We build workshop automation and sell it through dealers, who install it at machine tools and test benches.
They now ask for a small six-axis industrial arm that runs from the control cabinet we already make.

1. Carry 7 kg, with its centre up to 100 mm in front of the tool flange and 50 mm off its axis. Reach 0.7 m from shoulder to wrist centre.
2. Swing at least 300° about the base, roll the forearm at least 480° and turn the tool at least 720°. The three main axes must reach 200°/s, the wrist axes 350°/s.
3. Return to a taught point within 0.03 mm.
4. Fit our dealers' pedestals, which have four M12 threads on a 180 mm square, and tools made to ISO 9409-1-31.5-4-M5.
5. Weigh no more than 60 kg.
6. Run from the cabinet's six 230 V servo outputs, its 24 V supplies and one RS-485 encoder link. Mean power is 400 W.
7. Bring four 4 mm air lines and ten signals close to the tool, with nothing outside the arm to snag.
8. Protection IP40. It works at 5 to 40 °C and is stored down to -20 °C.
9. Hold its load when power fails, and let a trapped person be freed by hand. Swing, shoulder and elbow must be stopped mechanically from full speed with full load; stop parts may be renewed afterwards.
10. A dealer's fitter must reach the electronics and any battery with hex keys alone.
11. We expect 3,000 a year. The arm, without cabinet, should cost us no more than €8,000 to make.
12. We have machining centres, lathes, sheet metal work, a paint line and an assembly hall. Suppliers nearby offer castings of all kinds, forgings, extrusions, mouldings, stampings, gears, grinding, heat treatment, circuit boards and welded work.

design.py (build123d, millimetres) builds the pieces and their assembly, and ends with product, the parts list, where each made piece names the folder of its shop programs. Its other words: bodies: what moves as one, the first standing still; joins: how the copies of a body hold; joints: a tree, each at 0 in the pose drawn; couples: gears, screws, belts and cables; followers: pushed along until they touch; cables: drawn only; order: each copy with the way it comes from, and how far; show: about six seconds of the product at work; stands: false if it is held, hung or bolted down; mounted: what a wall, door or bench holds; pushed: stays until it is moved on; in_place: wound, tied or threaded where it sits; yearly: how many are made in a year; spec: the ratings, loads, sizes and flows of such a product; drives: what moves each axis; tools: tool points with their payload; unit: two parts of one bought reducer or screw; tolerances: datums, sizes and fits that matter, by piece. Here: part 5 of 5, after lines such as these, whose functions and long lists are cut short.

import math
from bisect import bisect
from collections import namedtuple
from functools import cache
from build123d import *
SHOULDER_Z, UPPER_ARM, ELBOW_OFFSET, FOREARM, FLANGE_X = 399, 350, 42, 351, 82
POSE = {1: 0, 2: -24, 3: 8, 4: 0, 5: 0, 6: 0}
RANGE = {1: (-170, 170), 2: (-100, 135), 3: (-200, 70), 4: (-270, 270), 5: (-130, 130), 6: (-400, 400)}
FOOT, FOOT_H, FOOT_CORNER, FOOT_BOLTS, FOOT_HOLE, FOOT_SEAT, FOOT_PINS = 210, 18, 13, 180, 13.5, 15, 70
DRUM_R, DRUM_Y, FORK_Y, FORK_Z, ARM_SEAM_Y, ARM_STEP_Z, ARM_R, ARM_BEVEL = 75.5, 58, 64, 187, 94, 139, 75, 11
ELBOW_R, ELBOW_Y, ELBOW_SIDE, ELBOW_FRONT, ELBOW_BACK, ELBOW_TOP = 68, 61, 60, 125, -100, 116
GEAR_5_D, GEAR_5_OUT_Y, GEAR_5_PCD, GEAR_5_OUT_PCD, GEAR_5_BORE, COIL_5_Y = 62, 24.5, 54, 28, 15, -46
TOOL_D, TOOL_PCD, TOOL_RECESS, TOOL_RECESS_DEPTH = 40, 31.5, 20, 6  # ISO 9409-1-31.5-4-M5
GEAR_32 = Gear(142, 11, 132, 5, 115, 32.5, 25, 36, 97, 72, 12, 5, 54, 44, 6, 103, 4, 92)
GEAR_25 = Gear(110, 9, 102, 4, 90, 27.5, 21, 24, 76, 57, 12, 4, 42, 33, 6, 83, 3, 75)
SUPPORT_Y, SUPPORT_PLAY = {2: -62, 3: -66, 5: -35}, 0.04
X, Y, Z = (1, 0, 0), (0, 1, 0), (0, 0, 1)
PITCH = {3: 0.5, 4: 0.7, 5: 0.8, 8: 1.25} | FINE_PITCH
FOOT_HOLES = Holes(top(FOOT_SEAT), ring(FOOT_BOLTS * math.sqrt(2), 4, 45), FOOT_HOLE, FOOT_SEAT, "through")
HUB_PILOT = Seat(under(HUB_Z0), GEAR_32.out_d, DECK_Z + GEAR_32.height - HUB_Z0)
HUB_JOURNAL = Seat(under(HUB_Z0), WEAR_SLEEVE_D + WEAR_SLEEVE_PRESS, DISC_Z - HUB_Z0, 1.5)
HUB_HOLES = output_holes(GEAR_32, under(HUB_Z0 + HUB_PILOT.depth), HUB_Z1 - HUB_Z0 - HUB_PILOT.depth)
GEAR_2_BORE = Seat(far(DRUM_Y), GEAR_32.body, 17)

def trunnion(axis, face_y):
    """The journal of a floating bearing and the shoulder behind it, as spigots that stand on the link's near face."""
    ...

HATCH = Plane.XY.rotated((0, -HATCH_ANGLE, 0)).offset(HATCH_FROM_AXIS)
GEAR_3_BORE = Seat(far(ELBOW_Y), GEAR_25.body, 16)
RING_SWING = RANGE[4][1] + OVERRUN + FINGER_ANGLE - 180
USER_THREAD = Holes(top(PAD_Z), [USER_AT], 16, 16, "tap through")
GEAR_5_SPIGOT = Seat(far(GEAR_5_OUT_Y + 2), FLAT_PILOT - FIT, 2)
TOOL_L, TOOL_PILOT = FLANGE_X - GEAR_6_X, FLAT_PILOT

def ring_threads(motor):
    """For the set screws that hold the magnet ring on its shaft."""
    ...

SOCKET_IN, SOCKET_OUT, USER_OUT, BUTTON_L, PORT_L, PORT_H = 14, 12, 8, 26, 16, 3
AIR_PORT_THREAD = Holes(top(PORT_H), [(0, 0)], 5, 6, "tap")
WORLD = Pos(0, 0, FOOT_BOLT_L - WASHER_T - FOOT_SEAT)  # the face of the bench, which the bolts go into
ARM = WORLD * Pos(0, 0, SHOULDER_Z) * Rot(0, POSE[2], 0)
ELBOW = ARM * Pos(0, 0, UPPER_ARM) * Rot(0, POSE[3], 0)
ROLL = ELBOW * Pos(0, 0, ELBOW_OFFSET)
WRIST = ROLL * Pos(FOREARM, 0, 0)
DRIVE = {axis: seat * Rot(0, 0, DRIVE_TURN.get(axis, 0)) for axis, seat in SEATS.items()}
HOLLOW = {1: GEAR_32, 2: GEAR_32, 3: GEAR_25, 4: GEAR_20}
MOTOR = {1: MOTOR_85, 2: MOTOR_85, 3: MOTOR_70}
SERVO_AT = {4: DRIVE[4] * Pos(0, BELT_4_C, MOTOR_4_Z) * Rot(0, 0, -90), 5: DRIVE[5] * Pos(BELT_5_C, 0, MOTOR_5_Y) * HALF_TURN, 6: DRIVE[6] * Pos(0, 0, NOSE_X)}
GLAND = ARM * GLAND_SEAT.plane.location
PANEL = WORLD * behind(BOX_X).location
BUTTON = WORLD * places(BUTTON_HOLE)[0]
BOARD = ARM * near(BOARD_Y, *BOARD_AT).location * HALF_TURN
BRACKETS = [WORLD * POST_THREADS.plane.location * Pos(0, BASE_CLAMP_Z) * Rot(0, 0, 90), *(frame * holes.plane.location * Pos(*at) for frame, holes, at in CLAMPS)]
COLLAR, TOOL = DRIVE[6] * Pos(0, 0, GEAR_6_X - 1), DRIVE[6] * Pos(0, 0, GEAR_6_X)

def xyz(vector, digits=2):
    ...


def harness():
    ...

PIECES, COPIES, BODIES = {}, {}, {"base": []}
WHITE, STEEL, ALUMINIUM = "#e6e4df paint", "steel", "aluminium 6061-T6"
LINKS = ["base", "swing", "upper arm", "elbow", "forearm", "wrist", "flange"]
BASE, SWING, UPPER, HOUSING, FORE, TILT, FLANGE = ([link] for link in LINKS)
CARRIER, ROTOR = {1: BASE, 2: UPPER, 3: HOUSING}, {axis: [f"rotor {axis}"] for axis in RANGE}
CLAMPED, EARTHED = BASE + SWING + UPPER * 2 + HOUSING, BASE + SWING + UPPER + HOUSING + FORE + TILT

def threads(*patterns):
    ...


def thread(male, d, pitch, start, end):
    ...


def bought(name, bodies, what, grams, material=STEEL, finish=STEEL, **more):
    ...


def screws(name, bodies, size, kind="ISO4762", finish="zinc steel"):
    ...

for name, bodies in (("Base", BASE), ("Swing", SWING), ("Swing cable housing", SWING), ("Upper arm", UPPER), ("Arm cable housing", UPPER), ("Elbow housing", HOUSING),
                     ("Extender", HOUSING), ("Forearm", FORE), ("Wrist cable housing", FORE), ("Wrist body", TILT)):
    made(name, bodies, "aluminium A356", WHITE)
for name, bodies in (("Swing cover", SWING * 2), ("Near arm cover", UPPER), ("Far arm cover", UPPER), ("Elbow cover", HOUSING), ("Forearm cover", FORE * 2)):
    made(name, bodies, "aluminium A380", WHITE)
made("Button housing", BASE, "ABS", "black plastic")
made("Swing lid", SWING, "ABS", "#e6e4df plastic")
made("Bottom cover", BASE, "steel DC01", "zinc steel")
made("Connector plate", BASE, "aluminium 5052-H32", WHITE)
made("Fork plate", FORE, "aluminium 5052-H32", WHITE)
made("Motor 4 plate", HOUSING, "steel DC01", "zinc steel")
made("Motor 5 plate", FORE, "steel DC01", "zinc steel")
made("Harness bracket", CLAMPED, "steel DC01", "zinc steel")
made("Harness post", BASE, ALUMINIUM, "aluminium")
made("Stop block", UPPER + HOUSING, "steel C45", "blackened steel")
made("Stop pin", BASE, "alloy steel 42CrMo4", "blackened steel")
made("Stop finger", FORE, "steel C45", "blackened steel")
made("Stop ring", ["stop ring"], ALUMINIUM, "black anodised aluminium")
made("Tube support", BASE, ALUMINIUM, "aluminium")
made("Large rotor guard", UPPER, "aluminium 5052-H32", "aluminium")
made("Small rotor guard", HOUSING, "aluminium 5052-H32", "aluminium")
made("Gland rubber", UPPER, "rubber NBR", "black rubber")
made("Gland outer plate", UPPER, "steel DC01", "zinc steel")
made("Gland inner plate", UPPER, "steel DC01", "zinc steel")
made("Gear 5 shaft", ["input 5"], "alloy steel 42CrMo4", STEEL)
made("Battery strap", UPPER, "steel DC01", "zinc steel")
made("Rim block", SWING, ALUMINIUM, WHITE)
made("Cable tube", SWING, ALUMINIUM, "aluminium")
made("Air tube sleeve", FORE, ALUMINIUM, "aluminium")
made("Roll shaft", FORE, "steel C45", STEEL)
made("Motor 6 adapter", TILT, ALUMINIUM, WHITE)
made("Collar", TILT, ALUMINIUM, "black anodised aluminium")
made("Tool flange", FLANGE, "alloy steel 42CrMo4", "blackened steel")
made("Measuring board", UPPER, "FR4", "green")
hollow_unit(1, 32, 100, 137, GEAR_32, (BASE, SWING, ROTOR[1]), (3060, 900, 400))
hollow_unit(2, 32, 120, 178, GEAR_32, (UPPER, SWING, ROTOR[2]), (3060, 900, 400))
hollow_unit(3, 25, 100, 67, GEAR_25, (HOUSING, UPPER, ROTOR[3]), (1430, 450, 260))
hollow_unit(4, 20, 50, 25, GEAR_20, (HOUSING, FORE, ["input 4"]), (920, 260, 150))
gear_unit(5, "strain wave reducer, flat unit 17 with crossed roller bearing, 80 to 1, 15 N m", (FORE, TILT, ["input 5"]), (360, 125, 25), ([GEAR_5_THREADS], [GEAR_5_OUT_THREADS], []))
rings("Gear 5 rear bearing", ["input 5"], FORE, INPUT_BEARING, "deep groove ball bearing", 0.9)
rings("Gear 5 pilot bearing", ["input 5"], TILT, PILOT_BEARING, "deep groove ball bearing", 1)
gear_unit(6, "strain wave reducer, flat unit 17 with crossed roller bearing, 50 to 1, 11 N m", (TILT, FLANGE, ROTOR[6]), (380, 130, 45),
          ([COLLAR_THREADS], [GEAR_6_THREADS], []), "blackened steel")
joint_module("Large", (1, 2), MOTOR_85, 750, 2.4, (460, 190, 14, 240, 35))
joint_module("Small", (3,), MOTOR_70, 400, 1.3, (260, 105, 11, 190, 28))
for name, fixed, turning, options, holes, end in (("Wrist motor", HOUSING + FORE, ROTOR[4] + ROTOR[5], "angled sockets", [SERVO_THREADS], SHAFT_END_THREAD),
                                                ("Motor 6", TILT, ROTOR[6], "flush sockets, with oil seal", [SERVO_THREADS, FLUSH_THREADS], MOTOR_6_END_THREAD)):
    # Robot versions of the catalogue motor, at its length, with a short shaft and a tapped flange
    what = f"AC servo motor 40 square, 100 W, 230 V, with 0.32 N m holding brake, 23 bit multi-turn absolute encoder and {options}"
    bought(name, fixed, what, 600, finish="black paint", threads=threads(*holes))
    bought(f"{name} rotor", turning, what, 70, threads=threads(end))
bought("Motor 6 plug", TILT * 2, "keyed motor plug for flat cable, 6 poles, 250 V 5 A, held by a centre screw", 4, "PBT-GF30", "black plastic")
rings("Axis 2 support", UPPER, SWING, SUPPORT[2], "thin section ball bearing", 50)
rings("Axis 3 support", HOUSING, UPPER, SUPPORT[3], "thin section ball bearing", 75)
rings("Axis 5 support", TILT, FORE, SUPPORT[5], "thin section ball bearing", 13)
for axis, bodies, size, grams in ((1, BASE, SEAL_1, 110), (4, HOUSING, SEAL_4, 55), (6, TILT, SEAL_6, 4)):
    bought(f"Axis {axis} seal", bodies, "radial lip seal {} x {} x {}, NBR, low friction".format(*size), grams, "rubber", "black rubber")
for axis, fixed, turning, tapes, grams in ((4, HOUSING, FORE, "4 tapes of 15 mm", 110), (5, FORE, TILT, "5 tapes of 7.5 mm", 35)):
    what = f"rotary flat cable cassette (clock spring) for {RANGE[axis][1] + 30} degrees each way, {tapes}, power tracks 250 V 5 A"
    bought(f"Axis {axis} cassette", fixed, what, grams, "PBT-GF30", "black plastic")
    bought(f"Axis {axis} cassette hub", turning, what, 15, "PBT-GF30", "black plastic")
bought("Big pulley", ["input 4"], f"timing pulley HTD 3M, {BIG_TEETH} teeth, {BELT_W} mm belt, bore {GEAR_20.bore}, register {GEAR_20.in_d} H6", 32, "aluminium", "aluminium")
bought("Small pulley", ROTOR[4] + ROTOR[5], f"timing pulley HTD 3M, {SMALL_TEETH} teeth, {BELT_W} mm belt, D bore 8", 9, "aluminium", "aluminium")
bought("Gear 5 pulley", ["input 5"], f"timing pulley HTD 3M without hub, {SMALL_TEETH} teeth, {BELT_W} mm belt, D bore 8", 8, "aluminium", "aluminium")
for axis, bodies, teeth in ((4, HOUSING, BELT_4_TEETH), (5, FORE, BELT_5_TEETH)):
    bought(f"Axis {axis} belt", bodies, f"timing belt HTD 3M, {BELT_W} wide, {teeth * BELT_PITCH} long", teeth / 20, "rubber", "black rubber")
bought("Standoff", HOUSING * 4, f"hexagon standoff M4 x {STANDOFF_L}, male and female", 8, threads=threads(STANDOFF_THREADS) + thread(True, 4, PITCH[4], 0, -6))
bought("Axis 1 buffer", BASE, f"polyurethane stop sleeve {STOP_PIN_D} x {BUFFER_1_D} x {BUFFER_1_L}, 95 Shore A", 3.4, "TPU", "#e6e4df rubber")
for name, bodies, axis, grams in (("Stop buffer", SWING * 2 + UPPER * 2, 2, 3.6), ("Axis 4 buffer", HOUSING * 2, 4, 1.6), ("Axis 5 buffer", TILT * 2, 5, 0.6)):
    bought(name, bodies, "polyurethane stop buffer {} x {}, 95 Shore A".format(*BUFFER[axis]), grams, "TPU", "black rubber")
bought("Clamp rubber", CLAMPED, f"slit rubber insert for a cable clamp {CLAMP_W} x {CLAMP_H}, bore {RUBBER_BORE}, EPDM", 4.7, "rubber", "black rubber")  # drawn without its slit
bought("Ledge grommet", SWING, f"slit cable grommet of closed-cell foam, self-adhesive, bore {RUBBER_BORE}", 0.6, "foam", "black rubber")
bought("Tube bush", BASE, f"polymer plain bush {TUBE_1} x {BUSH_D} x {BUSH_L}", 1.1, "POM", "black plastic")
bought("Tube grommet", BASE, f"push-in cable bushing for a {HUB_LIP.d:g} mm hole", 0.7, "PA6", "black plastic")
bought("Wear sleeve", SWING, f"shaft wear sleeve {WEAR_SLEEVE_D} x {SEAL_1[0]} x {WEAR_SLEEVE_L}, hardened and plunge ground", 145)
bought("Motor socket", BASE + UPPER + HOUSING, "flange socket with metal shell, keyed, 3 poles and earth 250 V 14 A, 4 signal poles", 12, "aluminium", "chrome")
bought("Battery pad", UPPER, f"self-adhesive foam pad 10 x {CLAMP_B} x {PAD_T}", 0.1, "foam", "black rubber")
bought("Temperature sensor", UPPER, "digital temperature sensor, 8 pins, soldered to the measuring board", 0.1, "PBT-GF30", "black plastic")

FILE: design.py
bought("Earth lug", BASE + EARTHED, "crimp ring terminal M4, for one or two leads of 1.5 mm2, toothed", 0.8, "brass", "zinc steel")
bought("Battery", UPPER, "lithium battery pack 3.6 V 2.6 Ah, primary, size AA, with PTC fuse, lead and plug", 22, "ABS", "blue plastic")
bought("Brake release button", BASE, "panel push button M12, long barrel, changeover, 24 V 3 A", 14, finish="chrome", threads=thread(True, 12, 1, -14, -BUTTON_L))
bought("Button nut", BASE, "panel nut M12 x 1", 2.7, "brass", "chrome", threads=thread(False, 12, 1, 0, 3))
for name, count, d, what, grams in (("Power socket", 1, 32, "32 poles, 400 V 10 A", 85), ("Signal socket", 2, 20, "12 poles, 60 V 2 A", 30)):
    bought(name, BASE * count, f"round panel socket M{d}, keyed, {what}", grams, "brass", "chrome", threads=thread(True, d, 1.5, 0, -SOCKET_IN))
    bought(f"{name} nut", BASE * count, f"lock nut M{d} x 1.5", d / 3, "brass", "chrome", threads=thread(False, d, 1.5, 0, 4))
bought("User socket", FORE, "round panel socket M16 x 1.5, keyed, 10 poles, 49 V 0.5 A", 25, "brass", "chrome", threads=thread(True, USER_THREAD.d, PITCH[16], 0, -PORT_L))
bought("Socket cap", FORE, "push-on cap for a round socket", 10, "brass", "chrome")
for name, bodies in (("Air inlet", BASE * 4), ("Air outlet", FORE * 4)):
    bought(name, bodies, "bulkhead union M8, M5 to 4 mm tube", 6, "brass", "chrome", threads=threads(AIR_PORT_THREAD) + thread(True, 8, PITCH[8], 0, -PORT_L))
bought("Air fitting", FORE, "push-in fitting M5, straight, for 4 mm tube", 8, "brass", "chrome", threads=thread(True, 5, PITCH[5], 0, -4))
screws("Air inlet nut", BASE * 4, "M8", "ISO4035")
screws("Earth nut", BASE, "M4", "ISO4032")
screws("Foot washer", BASE * 4, "M12", "ISO7089")
for name, bodies, size in (("Dowel", SWING + UPPER + HOUSING * 2 + FORE, "5x14"), ("Gear pin", BASE + UPPER + HOUSING * 2, "4x14"), ("Output pin", SWING * 2 + UPPER + FORE, "4x14"),
                           ("Roll shaft pin", FORE, "4x14"), ("Wrist output pin", TILT + FLANGE, "3x8"), ("Stop dowel", UPPER + HOUSING, "8x20"), ("Axis 5 stop dowel", FORE, "8x20")):
    screws(name, bodies, size, "ISO2338", STEEL)
screws("Encoder set screw", ROTOR[1] * 2 + ROTOR[2] * 2 + ROTOR[3] * 2, "M3x3 with thread lock", "ISO4026")
screws("Encoder screw", BASE * 2 + UPPER * 2 + HOUSING * 2, "M3x16 with thread lock", "ISO7380")
screws("Gland screw", UPPER * 3, "M4x20 with thread lock", "ISO7380")
screws("Gear 5 output screw", TILT * 9, "M3x8 10.9 with thread lock", "ISO7380")
screws("Gear 5 pulley screw", ["input 5"], "M3x8 10.9 with thread lock", "ISO7380")
screws("Bottom cover screw", BASE * 8, "M4x10", "ISO7380")
screws("Fork plate screw", FORE * 4, "M3x6", "ISO7380")
screws("Rim block screw", SWING * 2, "M5x10", finish="blackened steel")
UNLOCKED = ("foot", "cover", "lid", "connector", "earth", "board", "battery", "plug")  # these screws are dry; those of the drives, links, clamps and stops are locked
for name, bodies, size in (
        ("Foot bolt", BASE * 4, "M12x30"), ("Connector plate screw", BASE * 8, "M4x8"), ("Earth screw", BASE, "M4x10"), ("Casting earth screw", EARTHED, "M4x8"), ("Stop screw", UPPER * 2 + HOUSING * 2, "M5x25"),
        ("Large gear screw", BASE * 12 + UPPER * 12, "M5x20"), ("Large output screw", SWING * 24, "M5x16"), ("Large motor screw", BASE * 6 + UPPER * 6, "M4x12"),
        ("Large rotor screw", ROTOR[1] * 6 + ROTOR[2] * 6, "M3x35"), ("Gear 3 screw", HOUSING * 12, "M4x16"), ("Gear 3 output screw", UPPER * 12, "M4x12"),
        ("Small motor screw", HOUSING * 6, "M3x10"), ("Small rotor screw", ROTOR[3] * 6, "M3x30"), ("Brake screw", BASE * 3 + UPPER * 3 + HOUSING * 3, "M3x20"),
        ("Motor socket screw", BASE * 2 + UPPER * 2 + HOUSING * 2, "M3x8"), ("Swing lid screw", SWING * 3, "M3x10"), ("Cable housing screw", SWING * 4 + UPPER * 4, "M5x16"),
        ("Bracket screw", BASE * 2 + SWING * 2 + UPPER * 4 + HOUSING * 2, "M4x10"), ("Battery strap screw", UPPER * 2, "M4x8"), ("Swing cover screw", SWING * 14, "M4x12"), ("Board screw", UPPER * 4, "M3x6"), ("Arm cover screw", UPPER * 16, "M4x12"),
        ("Elbow cover screw", HOUSING * 4, "M4x12"), ("Gear 4 screw", HOUSING * 12, "M3x16"), ("Big pulley screw", ["input 4"] * 3, "M3x20"),
        ("Motor plate screw", HOUSING * 4 + FORE * 4, "M4x10"), ("Servo screw", HOUSING * 4 + FORE * 4 + TILT * 4, "M3x8"), ("Small pulley screw", ROTOR[4] + ROTOR[5], "M3x8"),
        ("Extender screw", HOUSING * 4, "M5x30"), ("Axis 4 cassette screw", HOUSING * 4, "M3x8"), ("Roll screw", FORE * 8, "M4x60"), ("Gear 5 screw", FORE * 8, "M3x8"),
        ("Wrist housing screw", FORE * 4, "M4x16"), ("Axis 5 cassette screw", FORE * 2, "M3x8"), ("Forearm cover screw", FORE * 12, "M3x10"), ("Gear 6 input screw", ROTOR[6], "M3x8"),
        ("Motor 6 plug screw", TILT * 2, "M3x30"), ("Nose screw", TILT * 4, "M3x35"), ("Collar screw", TILT * 4, "M3x10"), ("Tool flange screw", FLANGE * 3, "M4x10")):
    screws(name, bodies, size if any(word in name.lower() for word in UNLOCKED) else f"{size} 12.9 zinc flake, with thread lock")


def each(name, share=0, shares=1):
    """The copies of a piece, or one of equal shares of them."""
    count = len(COPIES[name]) // shares
    return COPIES[name][share * count:(share + 1) * count]


def direction(frame, way):
    return xyz((frame * Pos(*way)).position - frame.position, 6)


def put(frame, way, travel, *copies):
    """A step of the assembly; a name stands for all of its copies."""
    names = [copy for entry in copies for copy in (entry if isinstance(entry, list) else COPIES.get(entry, [entry]))]
    return {"put": names, "from": direction(frame, way), "travel": travel}


def group(name, first, *steps):
    return {"group": name, "steps": [{"put": first}, *steps]}


def gear_parts(axis):
    return [f"Gear {axis} {part}-1" for part in ("housing", "output", "input")]


DOWN, NEAR, BACK = (0, 0, -1), (0, -1, 0), (-1, 0, 0)


def module_steps(axis):
    """Builds a joint module on its gear."""
    size, share, shares = ("Small", 0, 1) if axis == 3 else ("Large", axis - 1, 2)
    frame = DRIVE[axis]

    def own(*names):
        return [copy for name in names for copy in each(f"{size} {name}", share, shares)]

    guard = {1: "@tube support", 2: "Large rotor guard", 3: "Small rotor guard"}[axis]
    set_screws = [put(frame, holes.plane.z_dir, 8, copy) for holes, copy in zip(ring_threads(MOTOR[axis]), each("Encoder set screw", axis - 1, 3))]
    return [group(f"rotor {axis}", own("rotor shaft"), put(frame, DOWN, 70, own("rotor"))),
            group(f"stator {axis}", own("motor housing"), put(frame, Z, 60, own("rotor bearing inner ring", "rotor bearing outer ring")), put(frame, Z, 50, own("stator"))),
            group(f"drive {axis}", gear_parts(axis), put(frame, Z, 10, f"Output pin-{axis}"), put(frame, DOWN, 20, f"@rotor {axis}"), put(frame, DOWN, 80, own("rotor screw")),
                  put(frame, DOWN, 80, f"@stator {axis}"), put(frame, DOWN, 70, own("motor screw")), put(frame, DOWN, 30, own("brake", "brake disc")),
                  put(frame, DOWN, 30, each("Brake screw", axis - 1, 3), f"Motor socket-{axis}"), put(frame, DOWN, 30, each("Motor socket screw", axis - 1, 3), own("encoder ring")), *set_screws,
                  put(frame, DOWN, 15, own("encoder")), put(frame, DOWN, 10, guard), put(frame, DOWN, 30, each("Encoder screw", axis - 1, 3)))]


def bearing_rings(name):
    return [f"{name} inner ring-1", f"{name} outer ring-1"]


def support_rings(axis):
    return bearing_rings(f"Axis {axis} support")


def hinge(name, on_body, moves, frame, way, **more):
    return {"name": name, "type": "hinge", "on": on_body, "moves": moves, "at": xyz(frame.position, 4), "axis": direction(frame, way), **more}


def on_wall(seat):
    """A point on the wall of a seat or spigot."""
    return xyz(seat.plane.offset(-seat.depth / 2).from_local_coords((0, seat.d / 2)))


def in_line(axis, face, bore):
    """A link's trunnion runs true to the face and bore that take its gear, within the play of the support bearing."""
    return {"datums": [xyz(face), on_wall(bore)], "features": [{"at": on_wall(trunnion(axis, 0)[0]), "size": "h7", "position": SUPPORT_PLAY}]}


AXES = {1: (WORLD, Z), 2: (ARM, Y), 3: (ELBOW, Y), 4: (ROLL, X), 5: (WRIST, Y), 6: (WRIST, X)}
RATIO = {1: 100, 2: 120, 3: 100, 4: 50, 5: 80, 6: 50}
RATING = {1: (137, 333, 288), 2: (178, 353, 240), 3: (67, 157, 300), 4: (17, 50, 400), 5: (15, 29, 405), 6: (10, 23, 600)}  # rated and peak N m, degrees a second
MOTORS = {1: ["Large stator-1", "Large rotor-1"], 2: ["Large stator-2", "Large rotor-2"], 3: ["Small stator-1", "Small rotor-1"],
          4: ["Wrist motor-1", "Wrist motor rotor-1"], 5: ["Wrist motor-2", "Wrist motor rotor-2"], 6: ["Motor 6-1", "Motor 6 rotor-1"]}
GEAR_INPUT = {axis: f"input {axis}" if axis in (4, 5) else f"rotor {axis}" for axis in AXES}
PINNED = {"Dowel": ("Swing", "Upper arm", "Elbow housing", "Elbow housing", "Forearm"), "Gear pin": ("Base", "Upper arm", "Elbow housing", "Elbow housing"),
          "Output pin": [f"Gear {axis} output" for axis in HOLLOW], "Wrist output pin": ("Gear 5 output", "Gear 6 output"), "Roll shaft pin": ["Roll shaft"], "Axis 5 stop dowel": ["Wrist cable housing"]}
BUFFERED = {"Stop buffer": ["Swing cable housing"] * 2 + ["Arm cable housing"] * 2, "Axis 4 buffer": ["Extender"] * 2, "Axis 5 buffer": ["Wrist body"] * 2}

product = {
    "name": "Six-axis industrial robot, 7 kg, 0.7 m",
    "yearly": 3000,
    "pieces": PIECES,
    "bodies": BODIES,
    "joins": [
        *([f"{size} {a}-{k}", f"{size} {b}-{k}", how] for size, k in (("Large", 1), ("Large", 2), ("Small", 1))
          for a, b, how in (("rotor", "rotor shaft", "glue"), ("stator", "motor housing", "glue"), ("rotor bearing inner ring", "rotor shaft", "press"))),
        # The seals are drawn as fitted, without the oversize of their rubber jackets and the preload of their lips
        ["Axis 1 seal-1", "Base-1", "press"], ["Axis 4 seal-1", "Extender-1", "press"], ["Axis 6 seal-1", "Collar-1", "press"],
        ["Cable tube-1", "Swing-1", "glue"], ["Air tube sleeve-1", "Roll shaft-1", "glue"],
        ["Axis 2 support inner ring-1", "Upper arm-1", "press"], ["Axis 3 support inner ring-1", "Elbow housing-1", "press"], ["Axis 5 support inner ring-1", "Wrist body-1", "press"],
        *([copy, f"{link}-1", "press"] for name, links in PINNED.items() for copy, link in zip(each(name), links)),
        *([copy, f"{link}-1", "glue"] for name, links in BUFFERED.items() for copy, link in zip(each(name), links)),
        *([copy, stop, "press"] for copy, stop in zip(each("Stop dowel"), each("Stop block"))),
        ["Stop pin-1", "Base-1", "glue"], ["Axis 1 buffer-1", "Stop pin-1", "press"], ["Wear sleeve-1", "Swing-1", "press"], ["Tube bush-1", "Tube support-1", "press"],
        ["Tube grommet-1", "Tube support-1", "press"], ["Battery pad-1", "Battery-1", "glue"], ["Temperature sensor-1", "Measuring board-1", "glue"], ["Ledge grommet-1", "Swing-1", "glue"],
        ["Gland rubber-1", "Upper arm-1", "press"], ["Gear 5 input-1", "Gear 5 shaft-1", "press"], ["Gear 5 rear bearing outer ring-1", "Forearm-1", "glue"],
        *([f"Gear 5 {place} bearing inner ring-1", "Gear 5 shaft-1", "press"] for place in ("pilot", "rear")),
        ["Socket cap-1", "User socket-1", "press"],
    ],
    # Axes 1 to 5 meet their buffers just past these ranges. The stops bear the drives' peak torque.
    # Only that of axis 1 is worked out for a crash at speed, and is renewed afterwards; axes 2 and 3 still need crushable buffers for it.
    "joints": [
        *(hinge(f"axis {axis}", LINKS[axis - 1], LINKS[axis], *AXES[axis], range=[end - POSE[axis] for end in RANGE[axis]]) for axis in AXES),
        *(hinge(body, carrier[0], body, DRIVE[axis], Z) for (axis, body), carrier in zip(GEAR_INPUT.items(), (BASE, UPPER, HOUSING, HOUSING, FORE, TILT))),
        hinge("rotor 4", "elbow", "rotor 4", SERVO_AT[4], Z), hinge("rotor 5", "forearm", "rotor 5", SERVO_AT[5], Z),
        hinge("stop ring", "elbow", "stop ring", *AXES[4], range=[-RING_SWING, RING_SWING]),
    ],
    "followers": [{"joint": "stop ring", "between": ["Stop ring-1", "Stop finger-1"], "pushed": True}],
    "couples": [
        *({"follows": GEAR_INPUT[axis], "drive": f"axis {axis}", "ratio": RATIO[axis] * (1 if axis in (2, 3) else -1), "between": gear_parts(axis)[:0:-1], "unit": True} for axis in AXES),
        {"follows": "rotor 4", "drive": "input 4", "between": ["Small pulley-1", "Big pulley-1"], "belt": "Axis 4 belt-1"},
        {"follows": "rotor 5", "drive": "input 5", "between": ["Small pulley-2", "Gear 5 pulley-1"], "belt": "Axis 5 belt-1"},
    ],
    "drives": [{"joint": f"axis {axis}", "by": MOTORS[axis], "rated": rated, "peak": peak, "speed": speed, "brake": True} for axis, (rated, peak, speed) in RATING.items()],
    "tools": [{"on": "Tool flange-1", "at": xyz((WRIST * Pos(FLANGE_X, 0, 0)).position), "payload_kg": 7}],
    # Supply, all from the controller's cabinet. Power socket: six three-phase drive outputs, 230 V, with 10, 10, 6, 3, 3 and 3 A peak; earth; the input of the thermistor loop;
    # the cabinet's switched brake output, 24 V 2.5 A; a permanent release supply, 24 V 2.5 A, fused; and their common 0 V.
    # Signal socket: 24 V 0.3 A and an RS-485 link for the measuring board, which makes 5 V 0.8 A for the six encoders; its 3.6 V battery keeps their turn counts.
    # The board also sends the reading of its temperature sensor, by which the cabinet's program must make a hot arm pause on its brakes.
    # Motors 1 to 3: a screened orange cable each, 4 x 0.75 mm2 with a pair for the brake and one for the thermistor, to the socket on the motor's housing. The thermistors lie in series.
    # Motors 4 to 6: 3 x 0.34 mm2, earth 0.75 mm2 and a brake pair, screened. Motors 5 and 6 share one cable, with one earth and one brake pair, as far as the cassette of axis 4.
    # Beyond that cassette each has its own, and motor 6 goes on through the cassette of axis 5 and its two flat tails. The power tracks bear 5 A.
    # Encoders 1 to 4: a green cable each from the measuring board. Encoders 5 and 6 share one as far as the cassette of axis 4, and have one each beyond it.
    # Brakes: all six lie in parallel, each with its varistor, on the common contact of the release button (black). At rest it joins them to the switched output; pressed, to the permanent supply.
    # The stop circuit is the cabinet's: it cuts the drives and the switched brake output.
    # A kit in the cabinet backs the release supply with a battery, and shorts the motors' windings while the drives are cut.
    # Earth: yellow leads of 1.5 mm2 to a screw of their own on the base, the connector plate and, from lug to lug, on the swing, the upper arm, the elbow housing, the forearm and the wrist.
    # This chain passes through neither cassette, and its leads are finely stranded for torsion.
    # The cables go in link by link, before the clamps and covers. They are drawn without the ties in the elbow and forearm, and only motor 6 has its plugs
    # User lines: ten signals (grey) and four air tubes (blue) from the base to the forearm.
    "cables": harness(),
    # The belts are endless, not wound: each goes on together with its small pulley, and the motor is then slid back to tension it
    "order": [
        group("tube support", ["Tube support-1"], put(WORLD, Z, 12, "Tube bush"), put(WORLD, DOWN, 10, "Tube grommet")),
        *module_steps(1), *module_steps(2), *module_steps(3),
        group("connector plate", ["Connector plate-1"], put(PANEL, Z, 20, "Power socket", "Signal socket", "Air inlet", "Earth screw"), put(PANEL, DOWN, 20, "Earth lug-1"),
              put(PANEL, DOWN, 20, "Power socket nut", "Signal socket nut", "Air inlet nut", "Earth nut")),
        group("motor 4", ["Motor 4 plate-1"], put(DRIVE[4], DOWN, 15, MOTORS[4]), put(DRIVE[4], Z, 15, each("Servo screw", 0, 3)), put(DRIVE[4], Z, 15, "Small pulley-1"),
              put(DRIVE[4], Z, 15, "Small pulley screw-1")),
        group("gear 4", gear_parts(4), put(DRIVE[4], DOWN, 20, "Big pulley"), put(DRIVE[4], DOWN, 30, "Big pulley screw"), put(DRIVE[4], DOWN, 30, "Standoff"), put(ROLL, X, 10, "Output pin-4")),
        group("extender", ["Extender-1"], put(ROLL, X, 15, "Axis 4 seal"), put(ROLL, BACK, 50, "Axis 4 cassette", "Axis 4 cassette hub"), put(ROLL, BACK, 60, "Axis 4 cassette screw", "Axis 4 buffer")),
        group("roll shaft", ["Roll shaft-1"], put(ROLL, BACK, 60, "Air tube sleeve"), put(ROLL, X, 10, "Roll shaft pin")),
        group("collar", ["Collar-1"], put(COLLAR, Z, 10, "Axis 6 seal")),
        group("motor 6", ["Motor 6 adapter-1"], put(WRIST, BACK, 15, MOTORS[6]), put(WRIST, X, 15, each("Servo screw", 2, 3))),
        group("swing", ["Swing-1"], put(WORLD, DOWN, 25, "Wear sleeve"), put(WORLD, DOWN, 20, "Cable tube"), put(WORLD, NEAR, 70, "Dowel-1")),
        *(group(f"stop {k}", [f"Stop block-{k}"], put(WORLD, Y, 15, f"Stop dowel-{k}")) for k in (1, 2)),
        group("wrist housing", ["Wrist cable housing-1"], put(ROLL, Y, 15, "Axis 5 stop dowel")),
        {"put": ["Base-1"]},
        put(WORLD, Z, 50, "Gear pin-1"), put(WORLD, Z, 170, "@drive 1"), put(WORLD, Z, 60, each("Large gear screw", 0, 2)), put(WORLD, Z, 15, "Axis 1 seal"),
        put(BUTTON, Z, 15, "Button housing"), put(BUTTON, Z, 35, "Brake release button"), {"put": ["Button nut-1"], "path": [[0, 15, 0], [-50, 0, 0]]},
        put(WORLD, Z, 160, "@swing"), put(WORLD, Z, 90, each("Large output screw", 0, 2)), put(WORLD, Z, 75, "Stop pin"), put(WORLD, Z, 30, "Axis 1 buffer"),
        put(PANEL, Z, 45, "Earth lug-2"), put(PANEL, Z, 50, "Casting earth screw-1"),
        put(WORLD, Z, 20, "Swing lid"), put(WORLD, Z, 15, "Swing lid screw"), put(WORLD, NEAR, 15, "Rim block"), put(WORLD, NEAR, 15, "Rim block screw"),
        group("upper arm", ["Upper arm-1"], put(ARM, Y, 10, "Gear pin-2"), put(ARM, Y, 125, "@drive 2"), put(ARM, Y, 40, each("Large gear screw", 1, 2)), put(ARM, NEAR, 25, support_rings(2)),
              put(ARM, NEAR, 25, "@stop 1"), put(ARM, NEAR, 35, each("Stop screw", 0, 2), "Dowel-2")),
        put(WORLD, NEAR, 220, "@upper arm"), put(WORLD, Y, 40, each("Large output screw", 1, 2)),
        group("swing housing", ["Swing cable housing-1"], put(WORLD, Y, 20, each("Stop buffer", 0, 2))),
        put(WORLD, NEAR, 70, "@swing housing"), put(WORLD, NEAR, 60, each("Cable housing screw", 0, 2)),
        group("gland", ["Gland inner plate-1"], put(GLAND, Z, 15, "Gland rubber"), put(GLAND, Z, 10, "Gland outer plate"), put(GLAND, Z, 25, "Gland screw")),
        put(GLAND, Z, 55, "@gland"),
        group("elbow", ["Elbow housing-1"], put(ELBOW, Y, 10, "Gear pin-3"), put(ROLL, X, 10, "Gear pin-4", "Dowel-3", "Dowel-4"), put(ROLL, X, 60, "@gear 4"), put(ROLL, X, 30, "Gear 4 screw"),
              put(BRACKETS[4], Z, 60, "Earth lug-5"), put(BRACKETS[4], Z, 70, "Casting earth screw-4"),
              {"put": ["@motor 4"], "path": [direction(ROLL, (-20, 0, 0)), direction(ROLL, (0, 0, 90))]}, put(ROLL, BACK, 15, each("Motor plate screw", 0, 2)),
              {"put": ["Axis 4 belt-1"], "in_place": "wound"}, put(ELBOW, Y, 110, "@drive 3"), put(ELBOW, Y, 35, "Gear 3 screw"),
              put(ELBOW, NEAR, 20, support_rings(3)), put(ELBOW, NEAR, 30, "@stop 2"), put(ELBOW, NEAR, 35, each("Stop screw", 1, 2))),
        put(ARM, NEAR, 180, "@elbow"), put(ARM, Y, 25, "Gear 3 output screw"),
        group("arm housing", ["Arm cable housing-1"], put(ARM, Y, 20, each("Stop buffer", 1, 2))),
        put(ARM, NEAR, 40, "@arm housing"), put(ARM, NEAR, 45, each("Cable housing screw", 1, 2)),
        group("measuring board", ["Measuring board-1"], put(BOARD, Z, 10, "Temperature sensor")),
        put(ARM, NEAR, 30, "@measuring board"), put(ARM, NEAR, 30, "Battery", "Earth lug-3", "Earth lug-4"), put(WORLD, NEAR, 60, "Ledge grommet"),
        put(ARM, NEAR, 35, "Board screw", "Battery pad", COPIES["Clamp rubber"][1:4], COPIES["Casting earth screw"][1:3]),
        put(ARM, NEAR, 30, "Battery strap", COPIES["Harness bracket"][1:4]), put(ARM, NEAR, 40, "Battery strap screw", COPIES["Bracket screw"][2:8]),
        put(BRACKETS[4], Z, 60, "Clamp rubber-5"), put(BRACKETS[4], Z, 60, "Harness bracket-5"), put(BRACKETS[4], Z, 70, each("Bracket screw", 4, 5)),
        put(ROLL, X, 15, "Stop ring"), put(ROLL, X, 15, "Stop finger"), put(ROLL, X, 40, "@extender"), put(ROLL, X, 85, "Extender screw"), put(ROLL, X, 130, "@roll shaft"),
        put(ROLL, X, 15, "Forearm"), put(ROLL, X, 200, "Roll screw"),
        put(ROLL, Z, 25, "Air outlet", "User socket"), put(ROLL, Z, 25, "Air fitting", "Socket cap"),
        put(ROLL, X, 140, "Fork plate"), put(ROLL, X, 140, "Fork plate screw"),
        put(ROLL, Y, 15, "Motor 5 plate"), put(ROLL, Y, 20, each("Motor plate screw", 1, 2)), put(ROLL, NEAR, 110, MOTORS[5]), put(ROLL, Y, 20, each("Servo screw", 1, 3)),
        group("input 5", ["Gear 5 shaft-1"], put(ROLL, NEAR, 20, "Gear 5 input"), put(ROLL, NEAR, 10, bearing_rings("Gear 5 pilot bearing")), put(ROLL, Y, 15, bearing_rings("Gear 5 rear bearing"))),
        group("gear 5", gear_parts(5)[:2], put(ROLL, Y, 25, "@input 5"), put(ROLL, NEAR, 10, "Wrist output pin-1")),
        put(ROLL, NEAR, 100, "@gear 5"), put(ROLL, Y, 15, "Gear 5 screw", "Small pulley-2", "Gear 5 pulley"), put(ROLL, Y, 15, "Small pulley screw-2", "Gear 5 pulley screw"),
        {"put": ["Axis 5 belt-1"], "in_place": "wound"},
        put(ROLL, NEAR, 80, "Wrist body"), put(ROLL, NEAR, 85, "Gear 5 output screw"), put(ROLL, NEAR, 20, support_rings(5), "Dowel-5", "Axis 5 buffer"),
        put(ROLL, NEAR, 30, "@wrist housing"), put(ROLL, NEAR, 30, "Wrist housing screw"),
        put(WRIST, X, 110, "@motor 6"), put(WRIST, X, 15, gear_parts(6)), put(WRIST, X, 50, "Nose screw", "Gear 6 input screw", "Wrist output pin-2"),
        put(WRIST, X, 15, "@collar"), put(WRIST, X, 20, "Collar screw"), put(WRIST, X, 15, "Tool flange"), put(WRIST, X, 25, "Tool flange screw"),
        put(ROLL, NEAR, 30, "Earth lug-6", "Earth lug-7"), put(ROLL, NEAR, 40, "Casting earth screw-5", "Casting earth screw-6"),
        put(ROLL, NEAR, 45, "Motor 6 plug"), put(ROLL, NEAR, 45, "Motor 6 plug screw"),
        put(ROLL, NEAR, 25, "Axis 5 cassette", "Axis 5 cassette hub"), put(ROLL, NEAR, 20, "Axis 5 cassette screw"),
        put(WORLD, NEAR, 25, "Forearm cover-1", "Near arm cover", "Swing cover-1"), put(WORLD, Y, 25, "Forearm cover-2", "Far arm cover", "Swing cover-2"),
        put(WORLD, NEAR, 35, *(each(f"{link} cover screw", 0, 2) for link in ("Forearm", "Arm", "Swing"))),
        put(WORLD, Y, 35, *(each(f"{link} cover screw", 1, 2) for link in ("Forearm", "Arm", "Swing"))),
        put(ELBOW * HATCH.location, Z, 70, "Elbow cover"), put(ELBOW * HATCH.location, Z, 80, "Elbow cover screw"),
        group("bottom cover", ["Bottom cover-1"], put(WORLD, Z, 10, "Harness post"), put(WORLD, DOWN, 15, COPIES["Bottom cover screw"][6:])),
        put(WORLD, DOWN, 95, "@bottom cover"), put(WORLD, DOWN, 20, COPIES["Bottom cover screw"][:6]),
        put(PANEL, Z, 95, "Clamp rubber-1"), put(PANEL, Z, 95, "Harness bracket-1"), put(PANEL, Z, 105, each("Bracket screw", 0, 5)),
        put(PANEL, Z, 150, "@connector plate"), put(PANEL, Z, 15, "Connector plate screw"),
        *({"put": [copy], "path": [[0, 0, 35], [x / 2, y / 2, 0]]} for name in ("Foot washer", "Foot bolt") for copy, (x, y) in zip(each(name), FOOT_HOLES.points)),
    ],
    # The cable housings are centred by their bearings and then screwed tight, so no tolerance adds up across a fork
    "tolerances": {
        "Upper arm": in_line(2, (GEAR_32.pcd / 2, DRUM_Y, 0), GEAR_2_BORE),
        "Elbow housing": in_line(3, (GEAR_25.pcd / 2, ELBOW_Y, 0), GEAR_3_BORE),
        "Wrist body": in_line(5, (GEAR_5_OUT_PCD / 2 + 5, GEAR_5_OUT_Y, 0), GEAR_5_SPIGOT),
        "Swing": {"datums": [xyz(HUB_HOLES.plane.from_local_coords((GEAR_32.out_pcd / 2, 0))), on_wall(HUB_PILOT)],
                  "features": [{"at": on_wall(HUB_JOURNAL), "size": [-0.05, 0], "position": 0.05}]},
        "Tool flange": {"features": [{"at": [0, TOOL_RECESS / 2, TOOL_L - 2], "size": "H7"}, {"at": [0, TOOL_PCD / 2, TOOL_L - 2], "size": "H7"}]},
    },
    "show": [
        {"move": {"axis 1": -60, "axis 2": 50, "axis 3": 5, "axis 5": 55}, "seconds": 1.2},
        {"move": {"axis 2": 72, "axis 3": 12, "axis 5": 22, "axis 6": 90}, "seconds": 0.7},
        {"move": {"axis 2": 35, "axis 3": -10, "axis 5": 70}, "seconds": 0.7},
        {"move": {"axis 1": 115, "axis 4": 120, "axis 5": -50, "axis 6": -180}, "seconds": 1.4},
        {"move": {"axis 2": 68, "axis 3": 10, "axis 4": 0, "axis 5": 28}, "seconds": 0.9},
        {"move": {f"axis {axis}": 0 for axis in AXES}, "seconds": 1.3},
    ],
    "stands": False,
    # The foot lies on a bench, and the ends of the bolts below it are in the bench's threads
    "mounted": ["Base-1", *each("Foot bolt")],
    "spec": {"grams": 52000, "watts": 400, "ip": 40, "mates": [["Tool flange-1", f"PCD {TOOL_PCD}"], ["Base-1", f"holes {FOOT_BOLTS}"]],
             "loads": [{"on": "Tool flange-1", "newtons": 140, "way": [0, 0, -1]}]},  # the payload at twice its weight
}
